# Walking toy robot with lights

**Who it is for**
- Children from three years up. It is sold as a gift in our own online shop and sent by parcel.
- It comes with its cells fitted, and should walk, light up and make sounds as soon as it is unpacked.

**What it does**
- Walks forward on two legs over hard indoor floors at 25 mm/s or more, swinging its arms.
- Each arm can also be set by hand, at least from 30° back to 120° forward, and stays there.
- The character is fixed: a claw for the right hand and a light cannon for the left. Face and both hands light up.

**Limits**
- Volume: 100,000 a year.
- At most 260 mm high, 240 mm wide and 100 mm deep with arms down, at any point of its step.
- At most 450 g with cells.
- Power: 4.5 V from AA cells (IEC R6, up to 14.5 x 50.5 mm), about 2 W on average, 3 hours of walking per set.

**Safety and abuse**
- EN 71-1 and EN IEC 62115. Cells must be out of a child's reach without a tool.
- Withstands a 90 N pull on head or hand, a 0.34 N m twist on an arm, and a 67 N push on a foot from the side or from front or back.
- A moving gap that admits a 5 mm rod must also admit a 12 mm rod.
- Still works after falls from 0.85 m, boxed or bare.
- A child may hold any moving part without breaking the drive.
- Reversed cells do no harm.
- It cannot start in the parcel, even if something leans on its controls.

**Cost**
- This is a cheap toy. After safety, cost decides. Processes and suppliers are open.

## Design

**What the brief asks of the mechanism**

Walking needs little force. I allow 3 N at each leg. Abuse sets the sizes: 67 N at a foot, 90 N at a hand or the head, and a child who holds a leg while the motor runs.

**1. Shuffle, don't step**

A robot that lifts its feet must bring its weight over one foot each time. The nearer edge of a tyre is about 30 mm from the middle, so the body would have to lean that far. Instead both feet stay down and slide 12 mm fore and aft in opposite phase. One-way wheels let a foot roll forward and lock it backward.

- One crank turn moves the body 2 x 12 = 24 mm. At 81 rpm that is 32 mm/s.
- A 32-tooth ratchet on a 12 mm wheel loses at most 37.7 / 32 = 1.2 mm per catch, so about 29 mm/s remains.
- A 4 mm crank would give only 16 x 1.35 = 22 mm/s. The throw is therefore 6 mm.

**2. One motor for legs and arms**

A second motor adds 17 g, another lead pair and another gear train. One crank shaft instead carries an eccentric at each end, half a turn apart. Each eccentric moves a flat slider that carries a leg. An upright slot near each slider's top rocks a 23 mm shoulder lever by asin(6/23) = 15° each way.

**3. Motor upright, cells in the back**

- A 130 motor lying across needs 37 mm with shaft and terminals. The sliders leave 23.8 mm between them, and the shoulder levers above them about 34 mm. It stands shaft down, with its 15.1 mm flats across the body. The price is a crown gear.
- The pelvis is 38 mm wide between the thighs and can't take a 50.5 mm cell across. Three cells lie across the back instead. Their centres are 27.7 mm behind the middle, so the rear wheels stand at the heels, 33.8 mm back.

**4. Gearing and the held leg**

Stages of 8:24, 10:30, 10:36 and 10:38 at module 0.5 give 123:1.

| Axis | Needs | Has |
|---|---|---|
| Crank | 2 x 3 N x 6 mm = 0.036 N m | 0.7 mN m x 123 x 0.75 = 0.065 N m |
| Shoulder swing | 37 g, all taken at the 106 mm tip: 0.038 N m, or 1.7 N at the lever pin | 0.065 N m / 6 mm = 10.8 N at the crank; the legs take 6 N and leave 2.4 N per arm |
| Arm set by hand | the same 0.038 N m to hold | ring slips near 0.15 N m (estimate) |

The output gear drives through six 40° dogs under an 11 N spring. I estimate that they let go at 0.08 to 0.11 N m, depending on the grease. That is above walking torque and below the motor's stall, so a held leg makes the gear click over.

Acetal and nylon alternate along the train. The crank shaft is 3 mm hexagonal steel, and the nylon eccentrics run as 6.4 mm journals in the ABS case.

**5. Hips meant to carry 67 N and trap no finger**

- A tongue 29.6 mm long on each acetal slider runs in a groove of the gearbox and carries the body.
- The slider's hip post is 11 x 9.2 mm. One opening for its whole height and travel would admit a 5 mm rod. The post therefore passes the pelvis as two 3.4 mm blades in two 4.1 mm slots.
- A 67 N side push acts about 0.1 m below, which makes 6.7 N m. I estimate 46 MPa in the blades, to be tested; acetal yields near 60 MPa.
- From front or back the push twists the post instead: 6.7 N m / 5.8 mm between the blades' centres is 1155 N, or 31 MPa mean shear in each. Acetal yields near 35 MPa in shear and the peak lies higher, so stouter blades have to be worked out.

**6. Arms that pose and stop**

- The shoulder cap closes round the lever's 11 mm hub and squeezes a rubber ring on it by about a fifth. The arm follows the swing but turns by hand.
- A lug on the cap meets ribs in the torso at 45° back and 135° forward. This protects the leads in the hub's 6 mm bore.
- The cap has its own 16 mm journal and flange in the torso, so a pull on the hand bypasses the lever.
- Claw and cannon lens are polycarbonate, because the hands meet the floor in a fall.

**7. Head, chest and controls**

- Two hooks under the head are trapped when the back closes. Their webs are 2.8 mm thick and grip 2.4 mm ledges.
- The chest button latches. After 2.5 mm its skirt lands on the board before the switch bottoms, and gearbox ribs back the board there.
- A parcel can press a button, so a slide switch under the pelvis also cuts the supply.

**8. Electrics and leads**

- A transistor blocks a set put in backward. A single reversed cell would still be charged by the other two, so lips in the bay keep its flat end off the contact. A 0.5 A resettable fuse guards the motor.
- Five LEDs light visor, claw and cannon. A 28 mm speaker sits in the back of the head.
- The motor takes 0.35 A, sound and lights 0.15 A. Without a break they would empty the cells in about 3 h, with no reserve. The voice chip must therefore play sound and lights for 10 s from the press of the button, pause both for 20 s and begin again, while the robot walks on. The model doesn't show this yet. It would make 0.35 + 0.15 / 3 = 0.4 A on average.
- Six looms have six different plugs, so none can be swapped.

**Making it at 100,000 a year**

- *Shells, button and switch knob:* moulded ABS, with walls of 1.3 mm in the torso, 1.1 mm in legs and feet and mostly 1.2 mm elsewhere. Most walls have 1 to 1.5° of draft and ribs 0.6°. Torso, head and arms part front to rear. Legs and gearbox part left to right.
- *Long seams:* the halves shrink unequally. One spigot locates with 0.1 mm of play, a second sits in a slot that points at the first, and the rest have 0.4 mm.
- *Gears, clutch collar, eccentrics, sliders, levers, wheels, pawls:* moulded acetal or nylon.
- *Tyres and hip plugs:* moulded TPE. *Visor:* moulded SAN. *Claw and lens:* moulded polycarbonate.
- *Crank shaft:* sawn from hexagon bar, turned at the ends, then milled.
- *Cell contacts:* stamped steel, nickel plated. *Springs:* coiled wire. *Board:* etched and soldered.
- *Bought:* motor, speaker, switches, LEDs, connectors, cells, pins, clips, washers, rubber rings and 39 tapping screws.

**Assembly and service**

1. Lay the chest face down. Fit button, board and slide switch.
2. Build the clutch on its shaft. Stand the right gearbox half on its eccentric, fit gears, clutch and motor, and close the left half. Add the second eccentric and the sliders, and lay all this in the chest.
3. Screw each finished leg to its hip post and press in the soft plug.
4. Hook each arm's lever pin into its slider and rock the hub into its bearing. Plug the arm in.
5. Set the head in the collar and plug it in.
6. Plug in the back and close it with six screws. Fit cells and door, test, and switch it off for the parcel.

The owner opens only the battery door, whose screw stays in it. Six screws open the back for repair.

**Check against the brief**

| Target | Verdict |
|---|---|
| 260 x 240 x 100 mm | Met: 230 high, about 209 wide, 90 deep with the feet apart |
| 450 g | 228 + 74 + 88 = 390 g estimated; to be weighed. It is 50 g over my first estimate of 340 g |
| 25 mm/s | 29 mm/s calculated without slip; to be tested |
| Arm setting | Range met standing: 45° back to 135° forward. Missed in walking: set to 30° back or 120° forward at one end of its swing, an arm can hit a stop and slip by 15°; set against a stop, by up to 30°, the whole swing. A narrower lug must put the stops at 30 + 30 = 60° back and 120 + 30 = 150° forward, which twists the leads 15° more each way. Holding to be tested |
| 4.5 V, 2 W | Voltage met. Cells of 14.5 mm have only 0.05 mm of play under the door's ribs; shorter ribs have to be worked out. In length 50.5 mm fits the 54.8 mm between contacts. On fresh cells 0.5 A gives 2.25 W while sound and lights play, and 0.4 A gives 1.8 W on average; average to be tested |
| 3 hours | About 1.5 Ah / 0.4 A = 3.75 h, but only down to 0.8 V a cell. At 2.4 V instead of 3.7 V it walks at about 29 x 2.4 / 3.7 = 19 mm/s, so 3 h at 25 mm/s is missed. Even with the pauses that takes 0.4 A x 3 h = 1.2 Ah, all of it above 3.7 x 25 / 29 = 3.2 V |
| Pull, twist, push, falls, both standards | To be tested, the push with stouter hip blades |
| Moving gaps | Hip slots met at 4.1 mm; the rest to be probed |
| Cells behind a tool | Met: screwed door |
| Held parts, reversed cells | Provided for; to be tested |
| No start in the parcel | Slide switch shipped off; to be tested in parcel drops |
| Ready when unpacked | Met as drawn: cells fitted, started by slide switch and button |
| Lit face and hands | Met: visor, claw and cannon have LEDs |
| Cost | Not costed; parts, tools and assembly must be priced before release |

**Weak spots still open**

- The clutch's release depends on its grease. Dry dogs load the train more. Its teeth must be worked out for the motor's stall, 0.24 N m at the crank, or the dogs made flatter.
- A foot that pushes hard against an obstacle cocks its slider. Above a friction of about 29.6 / (2 x 117) = 0.13 the guide binds. In ordinary walking two wheels 57.8 mm apart keep the foot level. The guide needs a longer tongue, and the belly more depth to hold it.
- The LEDs dim from about 13 to 4 mA as the cells tire to 1.1 V each. The buyer has yet to say whether that will do.

**Arms that slip, cells that fade**

The narrower lug has to be worked out, and the leads tried with the added twist. What three cells give above 3.2 V at 0.4 A has to be measured. If it is under 1.2 Ah, a faster gearing has to be worked out, and that draws more current in turn. The model that follows has neither the lug nor the gearing. Both matters hold up its release, as do the hip blades, the door's ribs, the voice chip's pauses and the weak spots above.

design.py (build123d, millimetres) builds the pieces and their assembly, and ends with product, the parts list, where each made piece names the folder of its shop programs. Its other words: bodies: what moves as one, the first standing still; joins: how the copies of a body hold; joints: a tree, each at 0 in the pose drawn; holds_by: the pair that keeps a setting, or hand, or load; flexible: thin and springy; stops: copies that meet at the end of a range; loops: pins that close a linkage; couples: gears, screws, belts and cables; followers: pushed along until they touch; rolls: how it runs on the floor; cables: drawn only; order: each copy with the way it comes from, and how far; show: about six seconds of the product at work; along: threaded on before the wire is fixed; yearly: how many are made in a year; spec: the ratings, loads, sizes and flows of such a product; turn: leaves its place by turning; drives: what moves each axis; tools: tool points with their payload. Part 1 of 4:

FILE: design.py
import functools
import math
from bisect import bisect
from itertools import accumulate

from build123d import *


# The robot walks toward -y; its own left is +x. Outlines list corners as (across, up) or (across, up, radius).
WALL, TORSO_WALL, LEG_WALL = 1.2, 1.3, 1.1
DRAFT = 1  # degrees, on walls
PIN_DRAFT = 0.6  # degrees, on ribs, bosses and bores
SHUT_DRAFT = 3  # degrees, where the halves of a mould shut on each other
BLEND, ROOT_BLEND = 0.6, 0.5  # radii in the hidden corners between walls, and at the roots of ribs
SEAM = Plane.XZ  # where torso, head, arms and caps part
FRONT, REAR = 1, -1
LEG_SEAM = Plane.YZ  # where legs and gearbox part
OUTER, INNER = 1, -1
LEFT, RIGHT = 1, -1

# Torso. Rows: height, the two edges of the seam, depth to the front, depth to the rear, fullness
# The backs of torso, head and arms repeat their fronts without the ornament
CHEST = [(106, -32, 32, 26.5, 26.5, 3), (119, -32.5, 32.5, 26.6, 26.6, 3), (128, -36, 36, 27.5, 26.8, 3), (137, -41, 41, 29, 27, 3), (147, -44.5, 44.5, 29.5, 27, 3.1),
         (157, -47.5, 47.5, 29.5, 27, 3.4), (167, -49, 49, 28.5, 26.5, 3.6), (175, -49, 49, 26, 25, 3.7), (196.3, -49, 49, 25, 24, 3.7)]
CHEST_TOP = (20, 1)  # rounded over this height, keeping this share of its width
BELT_Z, BELT_H, BELT_PROUD = 111, 8.5, 0.8
BELLY_SUNK = 1.2  # the belly lies so far under the breastplate
SHOULDER_X, SHOULDER_Z, SHOULDER_TILT = 42, 174, 10
SHOULDER_BAND_W, SHOULDER_BAND_PROUD = 4, 0.8
COLLAR_Z = 191  # floor of the hollow in which the head stands
LEDGE_T, LEDGE_X = 2.4, 33  # where the head hooks under it, that floor is thicker and runs on to the top screw's boss
BREASTPLATE_HEM = [(0, 137), (22, 137, 14), (33.5, 128, 4), (52, 130)]
COLLAR_HOLLOW = [(30, 205), (25.5, COLLAR_Z, 2), (0, COLLAR_Z)]
THROAT, THROAT_SLOPE = [(0, 172), (9, 172), (17, 179), (22.5, 186), (26.5, 196), (0, 196)], ((11.5, COLLAR_Z), (26, 177))  # its outline; two points (depth, height) of its slope
BELLY_PANEL = [(0, 118), (10.5, 118), (8, 130), (0, 130)]
VENT_PAD, VENT_PAD_PROUD = [(28.5, 139, 3), (41, 133.5), (50, 133.5), (50, 148.5), (41, 149.3), (31.5, 152, 4)], 1.7
VENT_PAD_CORE = [(34.5, 137.8), (52, 135), (52, 147.2), (34.5, 149)]  # on the back, where they have no vents, the pads are hollow
VENTS, VENT_W = [((33.8, 141.5), (35.2, 148.3)), ((36.4, 140), (37.9, 147.2)), ((38.9, 138.6), (40.4, 146.2))], 1.4
COLLAR_PLATE, COLLAR_PLATE_PROUD = [(3.7, 179), (15.5, 179), (20.5, 185), (21.5, 188.5), (6.2, 188.5)], 1.2
HOSE, HOSE_R = [(10.5, 173.8), (14, 176.3), (17.2, 179.1), (20, 182.2), (22.5, 185.2), (24.8, 188), (26.9, 190.4), (28.8, 192.5), (30.6, 194.3)], 2.9
DISC_Z, DISC, DISC_WALL = 151.5, [(34, 11.5), (31, 24.3), (23, 28.5)], 2  # depth to the front, radius
DISC_SLOT_R, DISC_SLOT_PITCH, DISC_SLOT_ANGLE, DISC_SLOT_DEPTH = (13.5, 22), 11.5, 7.5, 0.8
DISC_WEDGE = [(0, 160), (3, 160), (10, 173), (8, 176.5), (0, 176.5)]
PELVIS_Z = 84.2
PELVIS, PELVIS_END = [(PELVIS_Z - 0.1, -19, 19, 20, 22, 5), (101, -19, 19, 20.2, 22.2, 5), (118, -19, 19, 20.5, 22.5, 5)], (14, 0.6, 0.45)
PELVIS_PLATES = [([(0, 84.9), (10.5, 84.9), (14.3, 89), (14.3, 97.3), (17.6, 100), (17.6, 112), (0, 112)], 0.7),
                 ([(0, 84.6), (7.5, 84.6), (11, 89), (11, 98), (15.6, 101), (15.6, 112.3), (0, 112.3)], 1.5)]
PELVIS_CORE_Z = 90  # from here up the plates are hollow
PELVIS_FLAT_X = 18.9  # behind each thigh a leaning flat holds the edges of the hip's slots, where the mould shuts
HIP_NOTCH_X, HIP_NOTCH_Z = 30.3, 116.2  # the belt's notch is a blind flat that runs out at both ends, so the hip's barrel closes no gap
HIP_RAILS_X, HIP_RAILS_Z, HIP_SLOT_PLAY = 14.35, (93, 110.8), 0.35  # rails in the pelvis keep a slider on; the two slots between them take no 5 mm rod
NECK_WAY = (8, 7.5)  # half width and depth of the leads' way under the head
TORSO_SCREWS = {(hand * x, z): web and 90 - hand * web for x, z, web in ((33.5, 188, 80), (24.5, 121.5, 100), (12.7, 93, 110)) for hand in (LEFT, RIGHT)}
TORSO_PEGS = {(hand * x, z): 90 - hand * web for x, z, web in ((35, 132, 115), (42.2, 153.7, 80), (22.5, 188.4, 0)) for hand in (LEFT, RIGHT)}
FLANK_X, FLANK_Z = 29, (130, 160)  # behind hem and vent pads the corners run out in wedges that take no blend
BEARING_RIB_X, BEARING_T = (-21, -19.7), 2.3  # the inner bearing of a shoulder lever; the walls of torso and cap at the shoulder

PACK, PACK_Y, PACK_WALL = [(0, 126), (31.6, 126, 4), (31.6, 187, 6), (0, 187)], 37, 2.4
PACK_CORE = [*PACK[:2], (*PACK[2][:2], 7), PACK[3]]  # inside, its top corners are rounder
CELL_D, CELL_L, CELL_PITCH, CELL_Z = 14.3, 50.3, 14.6, 157.4  # IEC R6 (AA)
BAY_FLOOR_Y, BAY_LIP_T, BAY_LIP_H = 20.5, 0.7, 8.5  # the lips are lower than the shortest plus cap, 1 mm
CELL_SPRING_D, CELL_SPRING_WIRE, CELL_SPRING_L = 4.4, 0.4, 4.5
CONTACT_T, CONTACT_W, CONTACT_H, CONTACT_TAG = 0.3, 12, 14.7, (3.6, 6.5, 1.4)  # tag: width, length, hole
TAG_STRAIGHT, TAG_BEND = 1.5, 60  # each tag is bent over under the floor
DOOR, DOOR_SCREW = [(0, 127.3), (30.2, 127.3, 2.8), (30.2, 182.5, 2.8), (0, 182.5)], (0, 131.1)
DOOR_TAB_X, DOOR_TAB_W, DOOR_TAB_Z = 14, 8, (181.1, 184.2)
DOOR_RIB_W, DOOR_RIB_GAP = 0.9, 0.25  # two ribs keep the cells down in the bay
DOOR_SCREW_WAIST, DOOR_WASHER = (1.7, 2.4), (5, 1.9, 0.5)  # driven through the washer, the screw keeps it on its waist and so stays in the door

# Screwed seams: a boss with a spigot in one half, a well in the other. Each screw lists the angle of the web that joins its boss to the wall, if it has one
SCREW_D, PILOT_D, CLEAR_D = 2.3, 1.8, 2.5
BOSS_D, SPIGOT_D, SPIGOT_H = 4.8, 4, 1.2
WELL_D, WELL_BORE, WELL_SEAT = 7.2, 4.7, 2.8
PEG_D, PEG_H, PEG_BOSS_D = 1.7, 2.5, 3.9  # between the screws, pegs keep the rims in line
SEAT_PLAY, SEAM_PLAY = 0.1, 0.4  # round a spigot that locates; round the other spigots, screws and pegs of a long seam, whose halves shrink unequally

# Head
HEAD_Z, HEAD_FLOOR_T = 191.2, 1.7
SKULL, SKULL_TOP = [(183, -20.5, 20.5, 18.5, 18.5, 2.3), (196, -21.3, 21.3, 19, 20, 2.3), (205, -21.5, 21.5, 19, 20.5, 2.3), (228.6, -21.5, 21.5, 19, 20.5, 2.3)], (22.5, 0.12)
VISOR = [(0, 195.4), (3, 195.4), (5, 193.6), (8, 194.4), (9.5, 197.8), (13, 198.8), (15.2, 201), (15.2, 205.2), (13.8, 205.6), (11, 208), (4.3, 205), (3.2, 202.5), (0, 202.5)]
VISOR_FLANGE, VISOR_PEG = [(0, 193.3), (9, 193.3), (11, 196.5), (16, 200.4), (16, 206), (9, 213.5), (0, 213.5)], (5, 210.3)
BROW = [(0, 204), (12, 204), (16.5, 205.9), (19, 206.3), (20.2, 207.3), (18.5, 214), (13, 223), (0, 223)]
CREST = [(0, 207.3), (5, 207.3), (10, 212), (12.6, 222.3), (12.6, 233), (0, 233)]
CREST_END = [(0, 218.5), (11.7, 218.5), *CREST[3:]]  # on the back it ends above the speaker's holes
CREST_CORE = {side: [(0, z), (x, z), (11, 222.3), (11, 233), (0, 233)] for side, x, z in ((FRONT, 9, 215), (REAR, 10.4, 220))}  # it is hollow
NOSE = [(0, 201), (2.2, 201), (4.6, 206.3), (3.2, 208), (0, 208)]
JAW = [(0, 187.9), (4.5, 187.9), (13.8, 190.6), (14.4, 192.1), (17.5, 192.1), (17.5, 200.3), (0, 200.3)]
VISOR_FRAME, VISOR_FRAME_PROUD = [(0, 199.5), (16.8, 199.5), (16.8, 206.6), (0, 206.6)], 0.55  # shows as a post at each end of the visor
CHIN = [(0, 187.5), (3.5, 187.5), (2.5, 196), (0, 196)]
EAR_Z, EAR = 200, [(17, 7.2), (22.6, 7), (23.2, 5.4), (24.1, 4.8), (24.4, 0.5)]  # reach, radius
HEAD_SCREWS = {**{(hand * 16.3, 196.2): 90 - hand * 135 for hand in (LEFT, RIGHT)}, (0, 225.8): 90}
HEAD_PEGS = {(hand * 18.2, 213): 90 - hand * 75 for hand in (LEFT, RIGHT)}
HOOK_X, HOOK_Y, HOOK_Z, HOOK_T = (13.7, 18.6), (-2.5, 9), 186, 2.8  # two hooks under the head: their noses key it in the chest, and the back slides into them
HEAD_WAY = (12.5, 9)  # half width and depth of the opening in its floor, which the leads pass
SPEAKER_Y, SPEAKER_Z, GRILLE_D = 10.5, 207.4, 2.2  # behind holes in the back of the head
VISOR_LED = (-8, 200.3)  # y of its flange, z

# Shoulder cap and arm, drawn for the left side: x runs outward along the shoulder axis, z up the arm
CAP_FACE_TILT = 26
CAP = [(0.4, 0, 0, 22.8, 22.3), (5, 0.3, 7, 24.4, 23.2), (10, 0.2, 15, 24.3, 22.8), (14.5, -0.5, 22, 22.5, 21), (17, -1.2, CAP_FACE_TILT, 19.6, 18)]  # x, z, tilt, half height, depth
CAP_PAD, CAP_PAD_PROUD = [(4, 33), (4, -1, 6.4), (17.5, -1, 6.4), (25.5, 33)], 1.6
CAP_RIDGE = (17.6, 16, 1)  # half height, depth, proud
SOCKET_DOWN, SOCKET, SOCKET_H = 7, [(13.5, 12.8), (11.6, 10.6)], 3.4  # the boss from which the arm comes
SOCKET_TAB, SOCKET_TAB_DEPTH = [(0.5, 13.3), (2.9, 13.3), (2.9, 16.6), (0.5, 16.6)], 11  # low on its front: out from the cap's face, down it
ARM_NECK, ARM_FLANGE, NECK_WALL = (8.8, 7.2), (10.3, 9), 2.4  # ovals that the cap closes round, and the wall of both there
CAP_TIES = [((1, 9.4), (20, 3.7), 1), ((1, -17.1), (7.6, -17.5), 1.5)]  # ends and thickness of the ribs that tie the arm's socket to the trunnion's wall
ELBOW_WALL, DOME_STOUTER = 2.1, (0.9, 0.7, 0.1, 0, 0, 0)  # the upper arm's wall, and what the forearm's gains toward it, row by row
CAP_SCREWS = {(10.6, 15): None, (5.6, -10.5): 180}
TRUNNION_D, TRUNNION_FLANGE_R, TRUNNION_FLANGE_X = 16, 9.8, (-4.9, -2.5)  # on the cap, trapped between the torso's halves
LUG_R, LUG_HALF, STOP_T = 12.6, 45, 3.2  # a sector under that flange, and the ribs of the torso that stop it
UPPER_ARM = {LEFT: [(17, -9, 8.2), (28, -29, 9.2)], RIGHT: [(16.7, -9, 8.2), (24.5, -29, 9)]}  # x, z, radius; the elbow lies in the seam
FOREARM_X, FOREARM_LEAN, LEAN_Z = 29.5, {LEFT: 0, RIGHT: 7}, -69  # the claw's forearm leans outward, about its cuff
FOREARM = {RIGHT: [(-24, 8.5), (-27.5, 13.2), (-34.5, 17.6), (-44, 19.5), (-55, 18.7), (-66, 15.6)], LEFT: [(-25.5, 8.5), (-29, 13.6), (-36.5, 17.8), (-48, 19.3), (-62, 18.7), (-75.5, 16.8)]}  # z, radius
CUFF_H, CUFF_PROUD = 6.5, 1.1
ARMOUR = {RIGHT: [(17, -20), (17.5, -28), (20, -40.5), (33.7, -45.3), (35.4, -62), (53, -62), (53, -20)], LEFT: [(25, -32), (24.3, -57), (35, -57), (37, -61), (37.5, -32)]}
GUN_BLOCK = [(25.3, -61), (34, -61), (36.8, -73.5), (26.7, -73.5)]
STUD_Z, STUD, STUD_DIP = {RIGHT: -49.5, LEFT: -54}, [(16, 6.6), (21.9, 5.9), (22.3, 4.4)], [(21, 0.5), (21.2, 3.6), (24, 4.6)]  # round boss on each side of a forearm
ARM_SCREWS = {RIGHT: {(25.5, -36): None, (27.5, -52): None}, LEFT: {(FOREARM_X, -37): None, (FOREARM_X, -58): None}}
ARM_POSE = {LEFT: 25, RIGHT: 0}
PALM = [(21.1, -72.9), (41.9, -72.9), (47, -84.8), (32.5, -89.5), (25.8, -78.9), (21.1, -76)]
FINGER = [(44, -82.4), (47.3, -89.3, 6), (44.6, -96, 8), (38.9, -102.9, 8), (28, -106.1), (24.7, -101.7), (30.1, -96.8, 8), (34.1, -85.7)]
FINGER_PLATE, FINGER_PLATE_PROUD = [(44.4, -87.6), (45.4, -89.6), (43.3, -95.4), (38.1, -101.5), (30.6, -103.7), (28.6, -100.9), (32.6, -97.4), (35.4, -90.6)], 0.5
THUMB = [(16.4, -73.2), (13.1, -77.6), (12.6, -86.1), (19.7, -86.9), (19.7, -82.9), (26.4, -77.7), (26.5, -73.2)]
THUMB_TIP = [(13.2, -82.9), (10, -86.8), (13.6, -93.6), (17.9, -94.6), (21.3, -92.5), (22.4, -88.6), (19.6, -83.9)]
CLAW_DEPTHS = (7, 6, 4.6, 5.6)  # half thickness of palm, finger, thumb and its tip
CLAW_POCKETS = [[(40.3, -76.3), (44.3, -84.2), (44.8, -89.3), (42.7, -95.2), (37.8, -101), (29, -103.6), (27.8, -102), (32.1, -97.5), (35.7, -87.9), (32.1, -84.9), (26.1, -76.3)],
                [(17.3, -75.5), (15.2, -78.1), (14.8, -84.3), (12.5, -87.1), (14.8, -91.8), (17.6, -92.5), (19.6, -91.3), (20.2, -88.8), (17.5, -82.6), (23.2, -77.3), (21.3, -75.5)]]
WRIST, WRIST_FLANGE, WRIST_T = (6, 4.2), (9.5, 7.2), 2.2  # half width, half depth; thickness of the flange and of the cuff's floor
LENS_R, LENS_RIM, LENS_DOME, LENS_BUMP_PITCH, LENS_LED_R = 15.3, 2, 3.5, 4.4, 7
LENS_FLANGE_Z, LENS_FLAT, LENS_SOCKET_Z = (1.6, 3), 15.6, 5  # from the end of the cuff
LENS_GATE_ROOM = (3.4, 0.65)  # width and depth of a recess in the cuff for the stub of the lens's gate
LED_D, LED_FLANGE_T, LED_SOCKET_D = 5, 1, 7.4

# Leg, drawn for the left side about its seam. Rows: height, front, rear, depth outward, depth inward, fullness
LEG_X = 34.5
THIGH = [(64, -12.8, 17.5, 12.8, 20.3, 2.6), (80, -12.3, 17.5, 12.3, 20.3, 2.6), (92, -11, 16.5, 10.5, 19.5, 2.8), (100, -9.3, 15, 8.8, 19, 3), (110.4, -8.8, 14.5, 8.3, 18.7, 3)]
THIGH_TOP = (8, 0.6, 0.65)
THIGH_EDGE = [(-16, 68.7), (2, 69.6), (21, 72), (21, 114), (-16, 114)]
THIGH_FLAT_X, THIGH_FLAT_Z = 19.6, 81.5  # the flat that clears the pelvis
THIGH_PAD, THIGH_PAD_X = [(-3.5, 79.5, 5), (9.5, 79.5, 5), (9.5, 106, 3), (-3.5, 106, 3)], (15, 10.4)
THIGH_RING_Z, THIGH_RIBS_Z = 85.5, range(92, 104, 3)
KNEE = [(61.5, -9.8, 15.3, 9.9, 16, 2.6), (76.5, -10.3, 15.3, 10.3, 17, 2.6)]
SHIN = [(12, -7.5, 36, 19, 19.5, 2.7), (24, -7.5, 37, 20.3, 20.3, 2.7), (33, -6.8, 36, 19.8, 20, 2.6), (42, -5.4, 32.5, 17.5, 19, 2.5), (52, -7, 24, 12.8, 17.3, 2.5), (62, -11.8, 17.8, 11.6, 17.7, 2.5), (68, -10.8, 16.8, 11.2, 17.5, 2.5)]
LEG_FLOOR_Z, SHIN_TOP_Z = 15, 66
SHIN_BANDS = [([(-18, 38.5), (-5, 40), (12, 45), (42, 48), (42, 59), (-18, 59)], 0.6), ([(-18, 50.5), (-7, 51.6), (8, 54.5), (42, 55.5), (42, 66.3), (-18, 66.3)], 1.2)]  # outline, proud
SHIN_TAB_Z, SHIN_TAB_X = (32.8, 38.3), 9
HIP_Y, HIP_Z, HIP_R, HIP_END = 2.5, 108.5, 7, 6
HIP_POST_W, HIP_POST_Z, HIP_BLADE_T = 11, (99.1, 108.3), 3.4  # it passes the pelvis as two blades: 46 MPa with 67 N across the foot
HIP_SOCKET_WALL, HIP_SCREW_Z = 2.2, 106
HIP_PLUG_D, HIP_PLUG_X = 10.4, (3.3, 5.5)  # the dished end of the barrel
KNEE_AT, KNEE_BOSS = (8, 69.5), {OUTER: [(-1, 7.9), (12.8, 6.8), (14, 4.8)], INNER: [(-1, 8.1), (20.3, 6.8), (21.6, 4.8)]}  # reach, radius
ANKLE_AT, ANKLE_BOSS = (17, 27), [(12, 11.6), (20.9, 11.1), (23.8, 6.8)]
RING_W, RING_DEPTH = 1.3, 0.5  # the dished middle of each round boss
TICKS, TICK_W, TICK_DEPTH = 6, 0.9, 0.3  # the notches round it
LEG_SCREWS, LEG_PEGS = {(7, 87): None, (0, 20.5): 225}, {(3, 58): None, (30, 28): None}
FOOT_SCREW_X, FOOT_SCREW_Y = 13, 8
LEG_FLOOR_GAP = (2.5, 22, 9.5)  # the floor is open between these screws: front, rear, half width

# Shoe and sole
SOLE_Z, SOLE_TOP = 2.4, 3.5
SHOE = [(0, -34.3, 42, 26.8, 26.8, 2.3), (9, -33, 41.7, 26.2, 26.2, 2.3), (17, -28.6, 40.6, 24.3, 24.3, 2.2), (24, -21.5, 39.6, 21.8, 21.8, 2.1), (29.5, -13.5, 38.5, 18.5, 18.5, 2), (34, -5, 37, 14.5, 14.5, 2)]
SHOE_RIM = [(-20, 32), (-5.5, 31.6, 6), (2, 26.5), (7, 21), (24, 16), (34, 17), (46, 19), (46, 40), (-20, 40)]
HEEL_WELTS = [([(2, SOLE_TOP), (9, 9.4), (31, 9.4), (36, 12.5), (46, 12.5), (46, SOLE_TOP)], 0.35), ([(4, SOLE_TOP), (9, 7.2), (33, 7.2), (38, 10), (46, 10), (46, SOLE_TOP)], 0.7)]  # outline, proud
TOE_SEAM_Y, TOE_SEAM_R, TOE_SEAM_W, TOE_SEAM_PROUD = (-21.5, -10), 25, 0.9, 0.3  # the bead that ends the toe cap: its crown and its ends, seen from above
TOE_ARCH = (13.8, 7.2)  # half width, height over the sole
SHOE_SCREW_X, SHOE_SCREW_Y, SHOE_BOSS_Z = 14, -14, 5.6
SOLE_RIB_T, SOLE_RIB_Z = 1.1, 9.5  # ribs brace the two posts that the leg stands on
TOE, HEEL = "toe", "heel"
WHEEL_D, WHEEL_YS, TYRE_W, TYRE_BORE = 12, {TOE: -24, HEEL: 33.8}, 7.4, 9
RATCHET_TEETH, RATCHET_R, RATCHET_ROOT, RATCHET_W, RATCHET_BITE = 32, 5, 4.5, 2.8, 75
WHEEL_GATE_R, GATE_WELL_D, GATE_WELL_H = 2.8, 1.8, 0.5  # a well sinks the stub of the pin gate under the wheel's running face
PAWL_AT, PAWL_HUB_D, PAWL_W = {TOE: (8.8, 5.2), HEEL: (-8.6, 2.8)}, 4, 2.1  # from the axle
CHEEK_X, CHEEK_T = 5.4, 2.2
PIN_D, PIN_BORE, KNURL_D, AXLE_L = 2, 2.1, 2.2, 16

# Drive
MODULE, BACKLASH, PINION_SHIFT, WHEEL_SHIFT, CENTRE_PLAY = 0.5, 0.05, 0.3, -0.2, 0.1
MOTOR_TEETH, CROWN_TEETH, PINION_TEETH, SECOND_TEETH, THIRD_TEETH, OUTPUT_TEETH = 8, 24, 10, 30, 36, 38
CRANK_AT, CRANK_R, CRANK_PIN_D, SHAFT_AF, SHAFT_L = Vector(3, 129), 6, 4, 3, 23
KEY_FLAT_X = 1.2  # one corner of the hexagon is milled off at both ends, so the eccentrics go on only half a turn apart
GEAR_PIN_L, GEAR_PIN_ROOM = 20, 20.6  # ISO 2338 allows 19.5 to 20.5
GEAR_END, THRUST_D = -7, 3.3  # on the right the gears run against small bosses of the case, 0.6 off its wall
GEAR_GATE_R, GATED_HUB_D = 2.25, 5.6  # outside those bosses the stub of a pin gate turns free
TRAIN_ANGLES = (131.5, 15, 128)  # from each shaft to the one before it
CROWN_X, SECOND_X, THIRD_X, OUTPUT_X = (GEAR_END, -4.1, -2.8, -1.7), (GEAR_END, -4.5, -1.4, 1.2), (-1.1, 1.1, 1.1, 5.4), (2.6, 5.2)
CROWN_TOOTH = [(5.7, 0.42, 0.22), (6.7, 0.72, 0.16)]  # radius, half width at root and tip
CLUTCH_DOGS, CLUTCH_R, SLEEVE_D, SLEEVE_L = 6, (3.3, 5.4), 4.8, 1.7
DOG_W, DOG_H, DOG_RAMP = 2.2, 0.6, 40  # degrees from the face
CLUTCH_SPRING_D, CLUTCH_SPRING_WIRE, CLUTCH_SPRING_FREE = 4.8, 0.6, 14
SPRING_SEAT = (8, 4, 0.5)  # shim ring DIN 988: too wide to drop through the journal's hole
CLIP_X, CLIP_D, CLIP_T, GROOVE_D, GROOVE_W, SHAFT_CHAMFER = 7.4, 6, 0.6, 2.3, 0.65, 0.5  # E-clips DIN 6799 2.3; x of their outer faces
CASE_IN, CASE_OUT, CASE_WALL, JOURNAL_D = 7.6, 9.2, 1.5, 6.4
MOTOR_Z, PINION_Z = 160.5, (153.6, 158.4)
MOTOR_VENT = [(-8.5, 162.5, 2), (8.5, 162.5, 2), (8.5, 179, 2), (-8.5, 179, 2)]  # lets the can's heat out
CASE = [(-8, 99.6, 2), (10, 99.6, 2), (10, 112.7), (22.9, 112.7, 1.5), (22.9, 121.3, 1.5), (16.5, 121.3), (16.5, 157.5, 2), (11.7, 160.5), (11.7, 187.1, 1.8),
        (-11.7, 187.1, 1.8), (-11.7, 160.5), (-16.6, 157.5, 2), (-16.6, 121.3), (-22.9, 121.3, 1.5), (-22.9, 112.7, 1.5), (-8, 112.7)]
CASE_SCREWS, CASE_PEGS, CASE_PEG_D = {(1, 104.3): 270, (-11.5, 153.3): 180, (11.5, 153.3): 0}, {FRONT: [(-8, 106), (-11.7, 172.5)], REAR: [(10, 106), (11.7, 172.5)]}, 4
SLIDER_X, SLOT_PLAY = (11.9, 14.1), 0.2
GUIDE_Z, GUIDE_L, GUIDE_T, GUIDE_SPARE, RAIL_T = 117, 29.6, 3.2, 0.6, 2.4  # a tongue on each slider runs in a groove of the case
SLIDER = [(-10, 97.2, 1.5), (12, 97.2, 1.5), (12, 112.9, 1), (GUIDE_L / 2, 112.9, 1), (GUIDE_L / 2, 120, 1), (9.5, 125, 3), (9.5, 153),
          (-6.5, 153), (-6.5, 126, 3), (-GUIDE_L / 2, 120, 1), (-GUIDE_L / 2, 112.9, 1), (-10, 112.9, 1)]
RUB_Y, RUB_ZS, RUB_T = (-7, 9), (100.8, 108), 1.8  # ribs of the case that back a slider behind its post
LEAD_WAY_Y, LEAD_WAY_W = 17.3, 5  # a notch that keeps the master switch's leads in the middle, clear of the sliders
KEEPER_Y, KEEPER_Z, KEEPER_D, KEEPER_WASHER = 1.2, 156, 4.2, (9, 3.2, 0.8)  # a post whose washer, ISO 7093 M3, keeps a slider's upper end on
LEVER_R, LEVER_X, LEVER_PIN_D, LEVER_PIN_L = 23, (-24, -21.2), 5, 10.6
HUB_D, HUB_BORE, HUB_END, HUB_FLANGE_R, HUB_PLAY = 11, 6, 4.2, 7.3, 0.24
RING_BORE, RING_CORD, RING_X, RING_SEAT_D = 8.5, 1.5, 1.2, 8.9  # squeezed by a fifth

# Controls
BUTTON_R, BUTTON_TOP, BUTTON_TRAVEL = 9.8, 41, 2.5
BOARD, BOARD_T, BOARD_Y = [(0, -19), (26.5, -19, 2), (32, -12.5, 2), (32, 10, 2), (0, 10)], 1.2, -19.3  # about the button
BOARD_SCREW_X, BOARD_REST, BOARD_REST_D, SWITCH_HOLE = 14.8, (24, -9), 2.6, 0.9  # two more posts bear the push on the plugs
BOARD_RIB_UP, BOARD_RIB_T = 5, 1.4  # ribs of the gearbox back the board where the button's skirt lands
# Each loom has a socket of its own kind: series, ways, place on the board, turn. The arms' plugs pass through the hubs
SOCKETS = {"Supply": ("XH", 2, (-21, -14.5), 180), "Switch": ("PH", 3, (21, -15), 0), "Motor": ("PH", 2, (-27.7, 5.5), 270),
           "Head": ("PH", 4, (27.7, 3.9), 90), "Cannon": ("SH", 4, (-28.3, -5), 90), "Claw": ("SH", 2, (28.3, -5.2), 270)}
KNOB, KNOB_Z, KNOB_FLANGE, MASTER_Z = (10, 5.8), 82, (85.7, 86.8), 96  # the master switch hangs lever down
GRIP_GROOVES, GRIP_PITCH, GRIP_W, GRIP_DEPTH = 4, 1.9, 1, 0.5

# Bought units
MOTOR_D, MOTOR_FLATS, MOTOR_L, MOTOR_CAP, MOTOR_TAG_L = 20.1, 15.1, 25, 5, 3  # size 130
MOTOR_SHAFT_D, MOTOR_SHAFT_L, MOTOR_BOSS_D, MOTOR_BOSS_H, MOTOR_TAG_R = 2, 9, 6.1, 1.6, 6.6
SPEAKER_D, SPEAKER_H, SPEAKER_RIM, SPEAKER_RIM_H = 28, 5, 2, 0.6
SPEAKER_TRAY, SPEAKER_FLOOR, SPEAKER_CUP, SPEAKER_VENT = 2.6, 22, 13.5, 2.2
LATCH_W, LATCH_H, LATCH_OUT, LATCH_STEM, LATCH_PINS = 8.5, 8.2, 12.5, 3.3, (2.5, 5)  # the latching switch behind the chest button
MASTER_L, MASTER_W, MASTER_H, MASTER_TRAVEL, MASTER_PITCH = 12.7, 6.9, 8, 4, 4.7  # the master slide switch
MASTER_LEVER = (4, 3, 4)  # along its travel, across, standing out
# JST sockets: pitch, hole in the board, length past the outer pins, the two sides, height, height with the plug in
SERIES = {"XH": (2.5, 1, 2.45, (-3.4, 2.35), 7, 9.8), "PH": (2, 0.75, 1.95, (-2.8, 1.7), 6, 8), "SH": (1, None, 1.5, (-1, 1.9), 4.25, 6.3)}
SOCKET_WALL, SOCKET_FLOOR, PIN_TAIL = 0.5, 1.4, 2.5  # their pins are clipped to this tail


def slope(degrees):
    return math.tan(math.radians(degrees))


def both_sides(half):
    """A whole outline from its right half, which starts and ends on the centre line."""
    return half[1:-1] + [(-u, *rest) for u, *rest in half[-2:0:-1]]


def flipped(corners, side):
    return [(side * u, *rest) for u, *rest in corners]


def oblong(u0, u1, v0, v1, radius=0):
    return [(u0, v0, radius), (u1, v0, radius), (u1, v1, radius), (u0, v1, radius)]


def outline(corners, grow=0):
    """The closed wire through the corners, moved outward by grow."""
    points = [Vector(*c[:2]) for c in corners]
    way = math.copysign(1, sum(a.cross(b).Z for a, b in zip(points, points[1:] + points[:1])))
    bends = []
    for k, point in enumerate(points):
        a, b = (point - points[k - 1]).normalized(), (points[(k + 1) % len(points)] - point).normalized()
        turn = way * math.atan2(a.cross(b).Z, a.dot(b))
        point += Vector(a.Y + b.Y, -a.X - b.X) * (way * grow / (1 + a.dot(b)))
        radius = max(corners[k][2] + math.copysign(1, turn) * grow, 0.2) if corners[k][2:] and corners[k][2] else 0
        run = radius * math.tan(abs(turn) / 2)
        bends.append((point - a * run, a, point + b * run, radius))
    edges = []
    for (start, heading, end, radius), after in zip(bends, bends[1:] + bends[:1]):
        edges += [Edge.make_tangent_arc(start, heading, end)] if radius else []
        edges.append(Edge.make_line(end, after[0]))
    return Wire(edges)


def prism(corners, plane, start, end, draft=DRAFT, grow=0):
    """An outline drawn from start to end along the plane's normal, narrowing by the draft (widening, if that is negative)."""
    shrink = abs(end - start) * slope(draft)
    return Solid.make_loft([plane.offset(w) * outline(corners, g) for w, g in ((start, grow), (end, grow - shrink))], ruled=True)


def turned(profile, origin, axis, seam=None):
    """A solid of revolution from (distance along the axis, radius) pairs."""
    axis = Vector(axis).normalized()
    out = Vector(seam) if seam else Plane(origin, z_dir=axis).x_dir
    rim = [(profile[0][0], 0), *profile, (profile[-1][0], 0)]
    face = Face(Wire.make_polygon([Vector(origin) + axis * s + out * r for s, r in rim]))
    return Solid.revolve(face, 360, Axis(origin, axis))


def post(plane, at, diameter, start, end, draft=PIN_DRAFT):
    """A round post or hole along the plane's normal: of this diameter at start, narrowing by the draft toward end."""
    return turned([(start, diameter / 2), (end, diameter / 2 - abs(end - start) * slope(draft))], plane.from_local_coords(at), plane.z_dir)


def arch(plane, side, up, u0, u1, high, full, sunk):
    """One section of a half shell: a superellipse that stands on the seam, leaning in by the draft."""
    middle, half, high = (u0 + u1) / 2, (u1 - u0) / 2, high + sunk
    lean = min(slope(1.5) * high, half / 2)
    fine = []
    for k in range(241):
        across, rise = math.cos(k * math.pi / 240), abs(math.sin(k * math.pi / 240)) ** (2 / full) if 0 < k < 240 else 0
        fine.append((middle + (half - lean * rise) * math.copysign(abs(across) ** (2 / full), across), up, side * (high * rise - sunk)))
    run = [0, *accumulate(map(math.dist, fine, fine[1:]))]
    spots = [(bisect(run, s := run[-1] * k / 12) - 1, s) for k in range(1, 12)]
    points = [fine[0], *(Vector(fine[i]) + (Vector(fine[i + 1]) - fine[i]) * ((s - run[i]) / (run[i + 1] - run[i])) for i, s in spots), fine[-1]]
    ways = [Vector(-lean, 0, side * way * high).normalized() * (run[-1] / 12) for way in (1, -1)]
    return plane * Edge.make_spline(points, ways, parameters=list(range(13)), scale=False)


def evenly(rows, count):
    """Rows at even steps, on curves that pass through the given ones and never overshoot them."""
    steps = [math.hypot(b[0] - a[0], max(abs(v - u) for u, v in zip(a[1:4], b[1:4]))) for a, b in zip(rows, rows[1:])]
    rates = [[(v - u) / h for u, v in zip(a, b)] for a, b, h in zip(rows, rows[1:], steps)]
    rates = [rates[0], *([2 * p * q / (p + q) if p * q > 0 else 0 for p, q in zip(a, b)] for a, b in zip(rates, rates[1:])), rates[-1]]
    out = []
    for i in range(count):
        s, k = i * sum(steps) / (count - 1), 0
        while k < len(steps) - 1 and s > steps[k]:
            s, k = s - steps[k], k + 1
        t, h = s / steps[k], steps[k]
        out.append([(1 + 2 * t) * (1 - t) ** 2 * a + t * (1 - t) ** 2 * h * p + t * t * (3 - 2 * t) * b + t * t * (t - 1) * h * q for a, b, p, q in zip(rows[k], rows[k + 1], rates[k], rates[k + 1])])
    return out


def rounded(row, way, grow, height, width_left, depth_left=0.1):
    """Rows that round off an end over this height, leaving a share of the width and of the depth."""
    up, u0, u1, high, full = row
    middle, half, out = (u0 + u1) / 2, (u1 - u0) / 2, []
    for k in range(9):
        angle = math.radians(k * (84 if depth_left < 0.2 else 70) / 8)
        last = math.radians(84 if depth_left < 0.2 else 70)
        gone = (1 - math.cos(angle)) / (1 - math.cos(last))
        wide = (half + grow) * (1 - gone * (1 - width_left))
        out.append((up + way * ((height + grow) * math.sin(angle) / math.sin(last) - height), middle - wide, middle + wide, (high + grow) * (1 - gone * (1 - depth_left)), full))
    return out


def sections(rows, side, grow, start, end):
    """The rows of one side, moved outward by grow, with their ends rounded."""
    rows = [(*r[:3], r[3 if side > 0 else 4], r[5]) for r in rows]
    near = [(rows[max(k - 1, 0)], rows[min(k + 1, len(rows) - 1)]) for k in range(len(rows))]
    grown = [(r[0], *(r[i] + (-1 if i == 1 else 1) * grow * math.hypot(1, (b[i] - a[i]) / (b[0] - a[0])) for i in (1, 2, 3)), r[4]) for r, (a, b) in zip(rows, near)]
    grown[:1] = rounded(rows[0], -1, grow, *start)[::-1] if start else [(grown[0][0] - grow / 4, *grown[0][1:])]
    grown[-1:] = rounded(rows[-1], 1, grow, *end) if end else [(grown[-1][0] + grow / 4, *grown[-1][1:])]
    return evenly(grown, min(3 * len(rows) + 6 * bool(start or end), 22))


def body(rows, plane, side, grow=0, start=None, end=None):
    """Half of a sculpted form, lofted through its rows. It reaches a little past the seam, where the shell is cut."""
    arches = [arch(plane, side, *row, 0.7 + abs(grow - 4) / 10) for row in sections(rows, side, grow, start, end)]
    return Solid.make_loft([Wire([a, Edge.make_line(a @ 1, a @ 0)]) for a in arches])


def within(solid, corners, plane, side, grow=0, draft=DRAFT):
    """The part of a half form that lies inside an outline, seen along the pull."""
    return solid & prism(corners, plane, -3 * side, 42 * side, draft, grow + 3 * slope(draft))


def depth_at(solid, plane, side, at):
    """How far the surface of a half form stands from the seam at this spot."""
    hits = solid.find_intersection_points(Axis(plane.from_local_coords(at), plane.z_dir * side))
    return max(side * plane.to_local_coords(point).Z for point, _ in hits)


def facing(plane, side):
    """The seam, with its normal toward one half."""
    return plane if side > 0 else -plane


def oval(plane, half_height, depth):
    return Wire([Edge.make_ellipse(half_height, depth, plane)])


def stadium(a, b, width):
    """The outline of a slot from a to b."""
    along = (Vector(*b) - Vector(*a)).normalized() * (width / 2)
    across = Vector(along.Y, -along.X)
    return [(p.X, p.Y, width * 0.4) for p in (Vector(*a) - along + across, Vector(*b) + along + across, Vector(*b) + along - across, Vector(*a) - along - across)]


def block(x, y, z):
    """A box between two values on each axis."""
    return Solid.make_box(*(abs(b - a) for a, b in (x, y, z)), Plane((min(x), min(y), min(z))))


def bosses(plane, side, spots, diameter=BOSS_D):
    """Posts from the seam to the wall, and their webs; the room that they are taken from trims them."""
    posts = [post(plane, at, diameter - 0.05, -3 * side, 45 * side, -PIN_DRAFT) for at in spots]
    webs = [[Vector(*at) + Vector(u, v).rotate(Axis.Z, angle) for u, v, _ in oblong(0, 9, 0.3 - diameter / 2, diameter / 2 - 0.3)] for at, angle in spots.items() if angle is not None]
    return posts + [prism([(p.X, p.Y) for p in corners], plane, -3 * side, 45 * side, -PIN_DRAFT) for corners in webs]


def spigots(plane, side, spots):
    return [turned([(-SPIGOT_H, SPIGOT_D / 2 - 0.3), (0.3 - SPIGOT_H, SPIGOT_D / 2), (0.5, SPIGOT_D / 2)], plane.from_local_coords(at), plane.z_dir * side) for at in spots]


def pilot(plane, at, mouth, floor):
    """The hole for a tapping screw, with a lead-in."""
    deep, r = abs(floor - mouth), PILOT_D / 2 + 0.03
    return turned([(-0.1, r + 0.35), (0.3, r), (deep, r - deep * slope(PIN_DRAFT))], plane.offset(mouth).from_local_coords(at), plane.z_dir * (floor - mouth))


def pilots(plane, side, spots, skin):
    """Holes for tapping screws, cored down toward the wall."""
    return [pilot(plane, at, -SPIGOT_H * side, min(depth_at(skin, plane, side, at) - 2, 16) * side) for at in spots]


def seat_levels(play):
    """Depth and radius of a spigot's seat, from its lead-in to its floor."""
    r = (SPIGOT_D + play) / 2
    return [(-0.1, r + 0.3), (0.2, r), (SPIGOT_H + 0.03, r)]


def well_levels(hole):
    """From that floor: the screw's hole, and the well for its head."""
    return [(SPIGOT_H + 0.03, hole / 2), (WELL_SEAT, hole / 2), (WELL_SEAT, WELL_BORE / 2), (45, WELL_BORE / 2 + 42 * slope(PIN_DRAFT))]


def wells(plane, side, spots, play=SEAT_PLAY, hole=CLEAR_D):
    return [turned(seat_levels(play) + well_levels(hole), plane.from_local_coords(at), plane.z_dir * side) for at in spots]


def long_seam_wells(plane, side, spots):
    """The first spigot locates the halves. The second clocks them in a slot that points at the first, and the others stand clear."""
    first, second, *others = spots
    at, way, hole = plane.from_local_coords(second), plane.z_dir * side, SCREW_D + SEAM_PLAY
    mouth = Plane(at, x_dir=at - plane.from_local_coords(first), z_dir=way)
    with BuildPart() as slotted:
        for depth, r in seat_levels(SEAT_PLAY):
            with BuildSketch(mouth.offset(depth)):
                SlotCenterToCenter(SEAM_PLAY - SEAT_PLAY, 2 * r)
        loft(ruled=True)
        add(turned(well_levels(hole), at, way))
    return [*wells(plane, side, [first]), slotted.solid(), *wells(plane, side, others, SEAM_PLAY, hole)]


def pegs(plane, side, spots):
    return [turned([(-PEG_H, PEG_D / 2 - 0.3), (0.3 - PEG_H, PEG_D / 2), (0.5, PEG_D / 2)], plane.from_local_coords(at), plane.z_dir * side) for at in spots]


def peg_holes(plane, side, spots, depth):
    r = (PEG_D + SEAM_PLAY) / 2
    return [turned([(-0.1, r + 0.4), (0.3, r), (depth, r - depth * slope(PIN_DRAFT))], plane.from_local_coords(at), plane.z_dir * side) for at in spots]


def sharp_edges(solid, longer):
    """The outside edges of more than this length, between faces that are wide enough to take a blend."""
    sides = {}
    for face in solid.faces().filter_by(lambda face: face.area > BLEND * face.outer_wire().length):
        for edge in face.edges().filter_by(lambda edge: edge.length > longer):
            sides.setdefault(edge, []).append((face.normal_at(edge @ 0.5), edge % 0.5))
    return ShapeList(edge for edge, ((normal, along), *others) in sides.items() if others and normal.cross(others[0][0]).dot(along) > 0.5)


def led_bore(mouth, way):
    """The seat of a 5 mm LED; a drop of hot melt holds its flange on the mouth."""
    return turned([(-0.1, LED_D / 2 + 0.2), (0.3, LED_D / 2 + 0.09), (5.9, LED_D / 2 + 0.03), (7.9, 1.6)], mouth, way)


def gear_outline(teeth, shift, tip_off=0):
    """Involute teeth at 20 degrees, the first on +x."""
    pitch_r, pressure = MODULE * teeth / 2, math.radians(20)
    base, tip, root = pitch_r * math.cos(pressure), pitch_r + MODULE * (1 + shift) - tip_off, pitch_r - MODULE * (1.25 - shift)
    involute = lambda angle: math.tan(angle) - angle
    half = lambda r: (MODULE * (math.pi / 2 + 2 * shift * math.tan(pressure)) - BACKLASH) / (2 * pitch_r) + involute(pressure) - involute(math.acos(min(base / r, 1)))
    spot = lambda k, way, r: Vector(r, 0).rotate(Axis.Z, 360 * k / teeth + way * math.degrees(half(r)))
    start, edges = max(base, root), []
    for k in range(teeth):
        for way in (-1, 1):
            edges.append(Edge.make_three_point_arc(*(spot(k, way, r) for r in (start, (start + tip) / 2, tip))))
            edges += [Edge.make_line(spot(k, way, root), spot(k, way, start))] if start > root else []
        edges += [Edge.make_line(spot(k, -1, tip), spot(k, 1, tip)), Edge.make_line(spot(k, 1, root), spot(k + 1, -1, root))]
    return Face(Wire(edges))


# ---------------------------------------------------------------- torso
# A form is half of a link: grow = 0 gives its skin, and less its wall the room inside.
def shoulder(hand):
    """The frame of a shoulder: x along its axis, z square to it and upward."""
    return Location((hand * SHOULDER_X, 0, SHOULDER_Z), (0, -hand * SHOULDER_TILT, 0))


def shoulder_axis(hand):
    return Vector(hand * math.cos(math.radians(SHOULDER_TILT)), 0, math.sin(math.radians(SHOULDER_TILT)))


def shoulder_strip(x0, x1, z0, z1):
    """An oblong of the left shoulder's frame, as an outline on the torso."""
    corners = [(shoulder(LEFT) * Pos(x, 0, z)).position for x, z, _ in oblong(x0, x1, z0, z1)]
    return [(p.X, p.Z) for p in corners]


@functools.cache
def chest(side, grow):
    return body(CHEST, SEAM, side, grow, end=CHEST_TOP)


def throat_slope(grow):
    (near, top), (far, low) = THROAT_SLOPE
    return Plane((0, -near, top), z_dir=(0, low - top, far - near)).offset(grow)


def disc(grow):
    (face, hub), (rim, r), (foot, skirt) = DISC
    return turned([(18, skirt + grow), (foot, skirt + grow), (rim + grow, r + grow / 2), (face + grow, hub)], (0, 0, DISC_Z), (0, -1, 0), (0, 0, -1))


def torso_form(side, grow):
    with BuildPart() as form:
        add(within(chest(side, grow), both_sides(BREASTPLATE_HEM + shoulder_strip(-1, 0, -40, 32)[1:3] + COLLAR_HOLLOW), SEAM, side, grow))
        if side == FRONT:
            add(prism(both_sides(THROAT), SEAM, 5, 40, -DRAFT, -grow).split(throat_slope(grow)), mode=Mode.SUBTRACT)
            add(disc(grow * DISC_WALL / TORSO_WALL))
        else:
            add(prism(both_sides(PACK_CORE if grow else PACK), SEAM, -PACK_Y - grow * PACK_WALL / TORSO_WALL, -8, -DRAFT, grow))
        add(within(chest(side, grow - BELLY_SUNK), oblong(-50, 50, BELT_Z, 143), SEAM, side, grow))
        pelvis = within(body(PELVIS, SEAM, side, grow, start=PELVIS_END), oblong(-30, 30, PELVIS_Z, 130), SEAM, side, grow)
        add(pelvis if grow else within(pelvis, oblong(-PELVIS_FLAT_X, PELVIS_FLAT_X, PELVIS_Z - 10, 140), SEAM, side, draft=SHUT_DRAFT))
    return form.part


def hose(hand):
    """A ribbed hose that lies on the collar: beads with a round back and drafted flanks."""
    path = [Vector(hand * x, z, depth_at(chest(FRONT, 0), SEAM, FRONT, (x, z))) for x, z in HOSE]
    wires = []
    for k, (a, b) in enumerate(zip(path, path[1:])):
        for share, thick in ((0, 0.82), (0.16, 1), (0.84, 1), (1, 0.82))[:4 if b is path[-1] else 3]:
            heading = (b - path[max(k - 1, 0)]) * (1 - share) + (path[min(k + 2, len(path) - 1)] - a) * share
            across = Vector(heading.Y, -heading.X).normalized()
            centre, r = a + (b - a) * share - Vector(0, 0, 0.9), HOSE_R * thick * (1 - 0.04 * (k + share))
            foot = Vector(centre.X, centre.Y, -0.5)
            flank = [centre + across * r, foot + across * (r + 0.45), foot - across * (r + 0.45), centre - across * r]
            wires.append(SEAM * Wire([Edge.make_three_point_arc(flank[3], centre + Vector(0, 0, 0.9 * r), flank[0]), *(Edge.make_line(p, q) for p, q in zip(flank, flank[1:]))]))
    return Solid.make_loft(wires, ruled=True)


def disc_slots():
    """Four fans of four slots round the button."""
    (face, hub), (rim, r), _ = DISC
    floor = [Vector(s, DISC_SLOT_DEPTH - face + (s - hub) * (face - rim) / (r - hub), 0) for s in DISC_SLOT_R]
    slot = Solid.revolve(Face(Wire.make_polygon([*floor, floor[1] + Vector(0.3, -3, 0), floor[0] + Vector(-0.3, -3, 0)])), DISC_SLOT_ANGLE, Axis.Y)
    return [Pos(0, 0, DISC_Z) * Rot(0, 45 + 90 * fan + DISC_SLOT_PITCH * (k - 1.5) - DISC_SLOT_ANGLE / 2, 0) * slot for fan in range(4) for k in range(4)]


def belt(side, grow):
    return within(chest(side, BELT_PROUD - BELLY_SUNK + grow), oblong(-50, 50, BELT_Z + (0 if grow else 0.3), BELT_Z + BELT_H), SEAM, side, grow)


def rib(corners, hand, side, draft=PIN_DRAFT):
    """An outline of the left side, true on the seam and widening toward the wall."""
    return prism(flipped(corners, hand), SEAM, -3 * side, 40 * side, -draft, -3 * slope(draft))


def hip_slots(hand, side, depth):
    """The ways of the two blades of a hip post."""
    low, high = HIP_POST_Z
    return [prism(flipped(oblong(HIP_RAILS_X - 1, 22, z - HIP_SLOT_PLAY, z + HIP_BLADE_T + HIP_SLOT_PLAY), hand), SEAM, -4 * side, depth * side, PIN_DRAFT, 4 * slope(PIN_DRAFT)) for z in (low, high - HIP_BLADE_T)]


def vent_pad(hand, side):
    pad = within(chest(side, VENT_PAD_PROUD), flipped(VENT_PAD, hand), SEAM, side)
    return pad - [prism(flipped(stadium(*ends, VENT_W), hand), SEAM, 12, 32, -PIN_DRAFT) for ends in VENTS] if side == FRONT else pad

def torso_skin(side):
    with BuildPart() as skin:
        add(torso_form(side, 0))
        add(belt(side, 0))
        add([rib(oblong(HIP_NOTCH_X, 40, 105, HIP_NOTCH_Z), hand, side, DRAFT) for hand in (LEFT, RIGHT)], mode=Mode.SUBTRACT)
        bands = [within(chest(side, SHOULDER_BAND_PROUD), flipped(shoulder_strip(-SHOULDER_BAND_W, -0.3, -26, 30), hand), SEAM, side) for hand in (LEFT, RIGHT)]
        add([*bands, vent_pad(LEFT, side), vent_pad(RIGHT, side)])
        if side == FRONT:
            plates = [body(PELVIS, SEAM, side, proud, start=PELVIS_END) & prism(both_sides(corners), SEAM, 2 + proud, 30) for corners, proud in PELVIS_PLATES]
            collar = [prism(flipped(COLLAR_PLATE, hand), SEAM, 8, 26).split(throat_slope(COLLAR_PLATE_PROUD), Keep.BOTTOM) & chest(side, 0.4) for hand in (LEFT, RIGHT)]
            add([within(chest(side, 0.5 - BELLY_SUNK), both_sides(BELLY_PANEL), SEAM, side), plates[0], *collar])
            add([plates[1], hose(LEFT), hose(RIGHT)])
            add(disc(0.8) & prism(both_sides(DISC_WEDGE), SEAM, 22, 40))
            add(disc_slots(), mode=Mode.SUBTRACT)
        split(bisect_by=facing(SEAM, side))
    return skin.part


def torso_notches(side):
    """What the seam leaves open: shoulder bearings, hips, neck and the slot of the master switch."""
    hub, flange, trunnion, wall = (HUB_D + HUB_PLAY) / 2, TRUNNION_FLANGE_R + 0.2, TRUNNION_D / 2 + 0.15, TRUNNION_FLANGE_X[1] + 0.1
    bores = [(BEARING_RIB_X[0] - 1, hub), (-10, hub), (-8, flange), (wall, flange), (wall + 0.05, trunnion), (3, trunnion)]
    notches = [turned(bores, shoulder(hand).position, shoulder_axis(hand), (0, side, 0)) for hand in (LEFT, RIGHT)]
    notches += [slot for hand in (LEFT, RIGHT) for slot in hip_slots(hand, side, HIP_POST_W / 2 + CRANK_R + GUIDE_SPARE - side * HIP_Y)]
    necks = [(HOOK_X[0] + HOOK_T + 0.15, abs(HOOK_Y[side == REAR]) + 0.1)] + [NECK_WAY] * (side == FRONT)
    notches += [prism(oblong(-half, half, COLLAR_Z - 3 - k, COLLAR_Z + 2 + k), SEAM, -side - k * side, depth * side, PIN_DRAFT) for k, (half, depth) in enumerate(necks)]
    run = KNOB[0] / 2 + MASTER_TRAVEL / 2 + 0.4
    notches.append(prism(oblong(-run, run, KNOB_Z, KNOB_FLANGE[0] + 0.5), SEAM, -side, (KNOB[1] / 2 + 0.15) * side))
    return notches


def case_socket(side, y, z):
    """Takes a peg of the gearbox."""
    socket = post(SEAM, (0, z), CASE_PEG_D + 2.6, -y + 0.05 * side, 40 * side, -PIN_DRAFT)
    return socket - turned([(-0.1, CASE_PEG_D / 2 + 0.65), (0.4, CASE_PEG_D / 2 + 0.14), (30, CASE_PEG_D / 2 - 0.17)], (0, y, z), (0, -side, 0))


def switch_cradle(side):
    half, low = MASTER_L / 2 + 0.1, MASTER_Z - MASTER_H - 0.05
    cradle = prism(oblong(-half - 1.2, half + 1.2, PELVIS_Z, MASTER_Z + TORSO_WALL), SEAM, -3 * side, 30 * side, -PIN_DRAFT, -0.03)
    pocket = prism(both_sides([(0, KNOB_Z), (half - 1.3, KNOB_Z), (half - 1.3, low), (half, low), (half, MASTER_Z + 0.05), (0, MASTER_Z + 0.05)]), SEAM, -4 * side, 31 * side, PIN_DRAFT, 0.07)
    cradle -= pocket - prism(oblong(-0.6, 0.6, KNOB_Z - 1, MASTER_Z + 1), SEAM, (KNOB[1] / 2 + 1.7) * side, 32 * side, -PIN_DRAFT) - prism(oblong(-0.5, 0.5, low + 1, MASTER_Z + 1), SEAM, (MASTER_W / 2 + 0.05) * side, 10 * side, -PIN_DRAFT)
    cradle -= prism(oblong(-12, 12, KNOB_Z, low - 1), SEAM, -4 * side, (KNOB[1] / 2 + 1.7) * side, PIN_DRAFT, 0.08)  # room for the knob
    return cradle - block((-5.7, 5.7), (-1.8 * side, 5 * side), (MASTER_Z - 1, MASTER_Z + 3))


def torso_hollow(side, carried):
    """The room in a torso half, less what it carries: bearing ribs, ledges for the head, sockets for the gearbox, arm stops, hip rails, the cradle of the master switch."""
    with BuildPart() as room:
        add(torso_form(side, -TORSO_WALL))
        add(belt(side, -TORSO_WALL))
        if side == FRONT:
            corners, proud = PELVIS_PLATES[1]
            add(body(PELVIS, SEAM, side, proud - TORSO_WALL, start=PELVIS_END) & prism(both_sides(corners), SEAM, 12, 30, DRAFT, -TORSO_WALL) & block((-20, 20), (-30, 0), (PELVIS_CORE_Z, BELT_Z + TORSO_WALL)))
        else:
            add([within(chest(side, VENT_PAD_PROUD - TORSO_WALL), flipped(VENT_PAD_CORE, hand), SEAM, side, -0.2) for hand in (LEFT, RIGHT)])
        flats = [rib(oblong(HIP_NOTCH_X - TORSO_WALL, 40, 105, BELT_Z + BELT_H + 0.5), hand, side, DRAFT) for hand in (LEFT, RIGHT)]
        strips = (*BEARING_RIB_X, -8, 8), (0.2 - BEARING_T, 3, -27, 30)  # the second thickens all of the wall that the cap leans on
        ledges = [rib(oblong(HOOK_X[0], LEDGE_X, COLLAR_Z - LEDGE_T, COLLAR_Z - 0.5), hand, side) for hand in (LEFT, RIGHT) if side == REAR]
        add(flats + ledges + [rib(shoulder_strip(*strip), hand, side) for strip in strips for hand in (LEFT, RIGHT)] + carried, mode=Mode.SUBTRACT)
        sockets = [case_socket(side, *at) for at in CASE_PEGS[side]]
        add(bosses(SEAM, side, TORSO_SCREWS, BOSS_D if side == FRONT else WELL_D) + bosses(SEAM, side, TORSO_PEGS, PEG_BOSS_D) + sockets, mode=Mode.SUBTRACT)
        free = lambda x, y, z: -side * y > 1 and z > HIP_POST_Z[0] and not (abs(x) > FLANK_X and FLANK_Z[0] < z < FLANK_Z[1])
        fillet([edge for edge in sharp_edges(room.part, 14) if free(*edge @ 0.5)], BLEND)
        ribs = [rib(oblong(HIP_RAILS_X, 20, *HIP_RAILS_Z), hand, side) - hip_slots(hand, side, 41) for hand in (LEFT, RIGHT)]
        if side == REAR:  # the lug of an arm meets the first from below, the second on the seam
            for stop in (LUG_R * slope(PIN_DRAFT), STOP_T), (TRUNNION_FLANGE_R + 0.3, LUG_R + 0.6):
                ribs += [rib(shoulder_strip(TRUNNION_FLANGE_X[0], -1, *stop), hand, side) for hand in (LEFT, RIGHT)]
        add([*ribs, switch_cradle(side)], mode=Mode.SUBTRACT)
    return room.part


def make_torso_front():
    skin = torso_skin(FRONT)
    board_posts = [(hand * BOARD_SCREW_X, DISC_Z) for hand in (LEFT, RIGHT)]
    under_board = {at: BOSS_D for at in board_posts} | {(hand * BOARD_REST[0], DISC_Z + BOARD_REST[1]): BOARD_REST_D for hand in (LEFT, RIGHT)}
    with BuildPart() as shell:
        add(skin)
        add(torso_hollow(FRONT, [post(SEAM, at, d, BOARD_T - BOARD_Y, 40, -PIN_DRAFT) for at, d in under_board.items()]), mode=Mode.SUBTRACT)
        add(spigots(SEAM, FRONT, TORSO_SCREWS) + pegs(SEAM, FRONT, TORSO_PEGS))
        holes = pilots(SEAM, FRONT, TORSO_SCREWS, skin) + [pilot(SEAM, at, BOARD_T - BOARD_Y, DISC[1][0] - 0.5) for at in board_posts]
        add([*torso_notches(FRONT), *holes, post(SEAM, (0, DISC_Z), 2 * BUTTON_R + 0.4, DISC[1][0], 38, -DRAFT)], mode=Mode.SUBTRACT)
    return shell.part


CELL_ZS = [CELL_Z + k * CELL_PITCH for k in (-1, 0, 1)]
CELL_Y = BAY_FLOOR_Y + CELL_D / 2
CONTACT_X = (CELL_L + CELL_SPRING_L) / 2
BAY_X = CONTACT_X - BAY_LIP_T
DOOR_Y = PACK_Y - WALL
DOOR_SEAT_Y = DOOR_Y - 2 - DOOR_WASHER[2]
# Each contact: the end of the bay that it stands at, and the cells that it meets
CONTACTS = [(LEFT, CELL_ZS[:1]), (RIGHT, CELL_ZS[2:]), (RIGHT, CELL_ZS[:2]), (LEFT, CELL_ZS[1:])]


def bay_pocket(grow=0):
    """The bay for three AA cells, from its floor to the door."""
    half = 1.5 * CELL_PITCH + 0.1
    wide = BAY_X if not grow else CONTACT_X + 1.9
    pocket = prism(oblong(-wide, wide, CELL_Z - half, CELL_Z + half), SEAM, grow - BAY_FLOOR_Y, -PACK_Y - 1, -PIN_DRAFT, grow)
    if not grow:  # two ribs part the cells
        pocket -= [prism(oblong(-16, 16, z - 0.7, z + 0.7), SEAM, 1 - BAY_FLOOR_Y, -BAY_FLOOR_Y - 3.4) for z in (CELL_Z - CELL_PITCH / 2, CELL_Z + CELL_PITCH / 2)]
    floor = pocket.faces().sort_by(Axis.Y)[0]
    return pocket.fillet(BLEND + grow, [*floor.outer_wire().edges().sort_by(Axis.Z)[::3], *(edge for root in floor.inner_wires() for edge in root.edges())])


def contact_slots():
    """Behind two lips each contact slides down against two ribs."""
    slots = []
    for hand, cells in CONTACTS:
        low, high, back = cells[0] - CONTACT_W / 2, cells[-1] + CONTACT_W / 2, CONTACT_X + CONTACT_T + 1
        corners = [(BAY_X - 1, low + 1.1), (CONTACT_X - 0.02, low + 1.1), (CONTACT_X - 0.02, low - 0.05), (back, low - 0.05), (back, low + 1.9), (CONTACT_X + CONTACT_T + 0.02, low + 1.9), (CONTACT_X + CONTACT_T + 0.02, low + 3.1), (back, low + 3.1)]
        corners += [(x, low + high - z) for x, z in corners[::-1]]
        slots.append(prism(flipped(corners, hand), SEAM, -BAY_FLOOR_Y, -PACK_Y - 1, -PIN_DRAFT))
        slots.append(prism(flipped(oblong(BAY_X - 1, CONTACT_X + 0.1, low - 0.2, high + 0.2), hand), SEAM, -BAY_FLOOR_Y - BAY_LIP_H, -PACK_Y - 1, -DRAFT))
    return slots
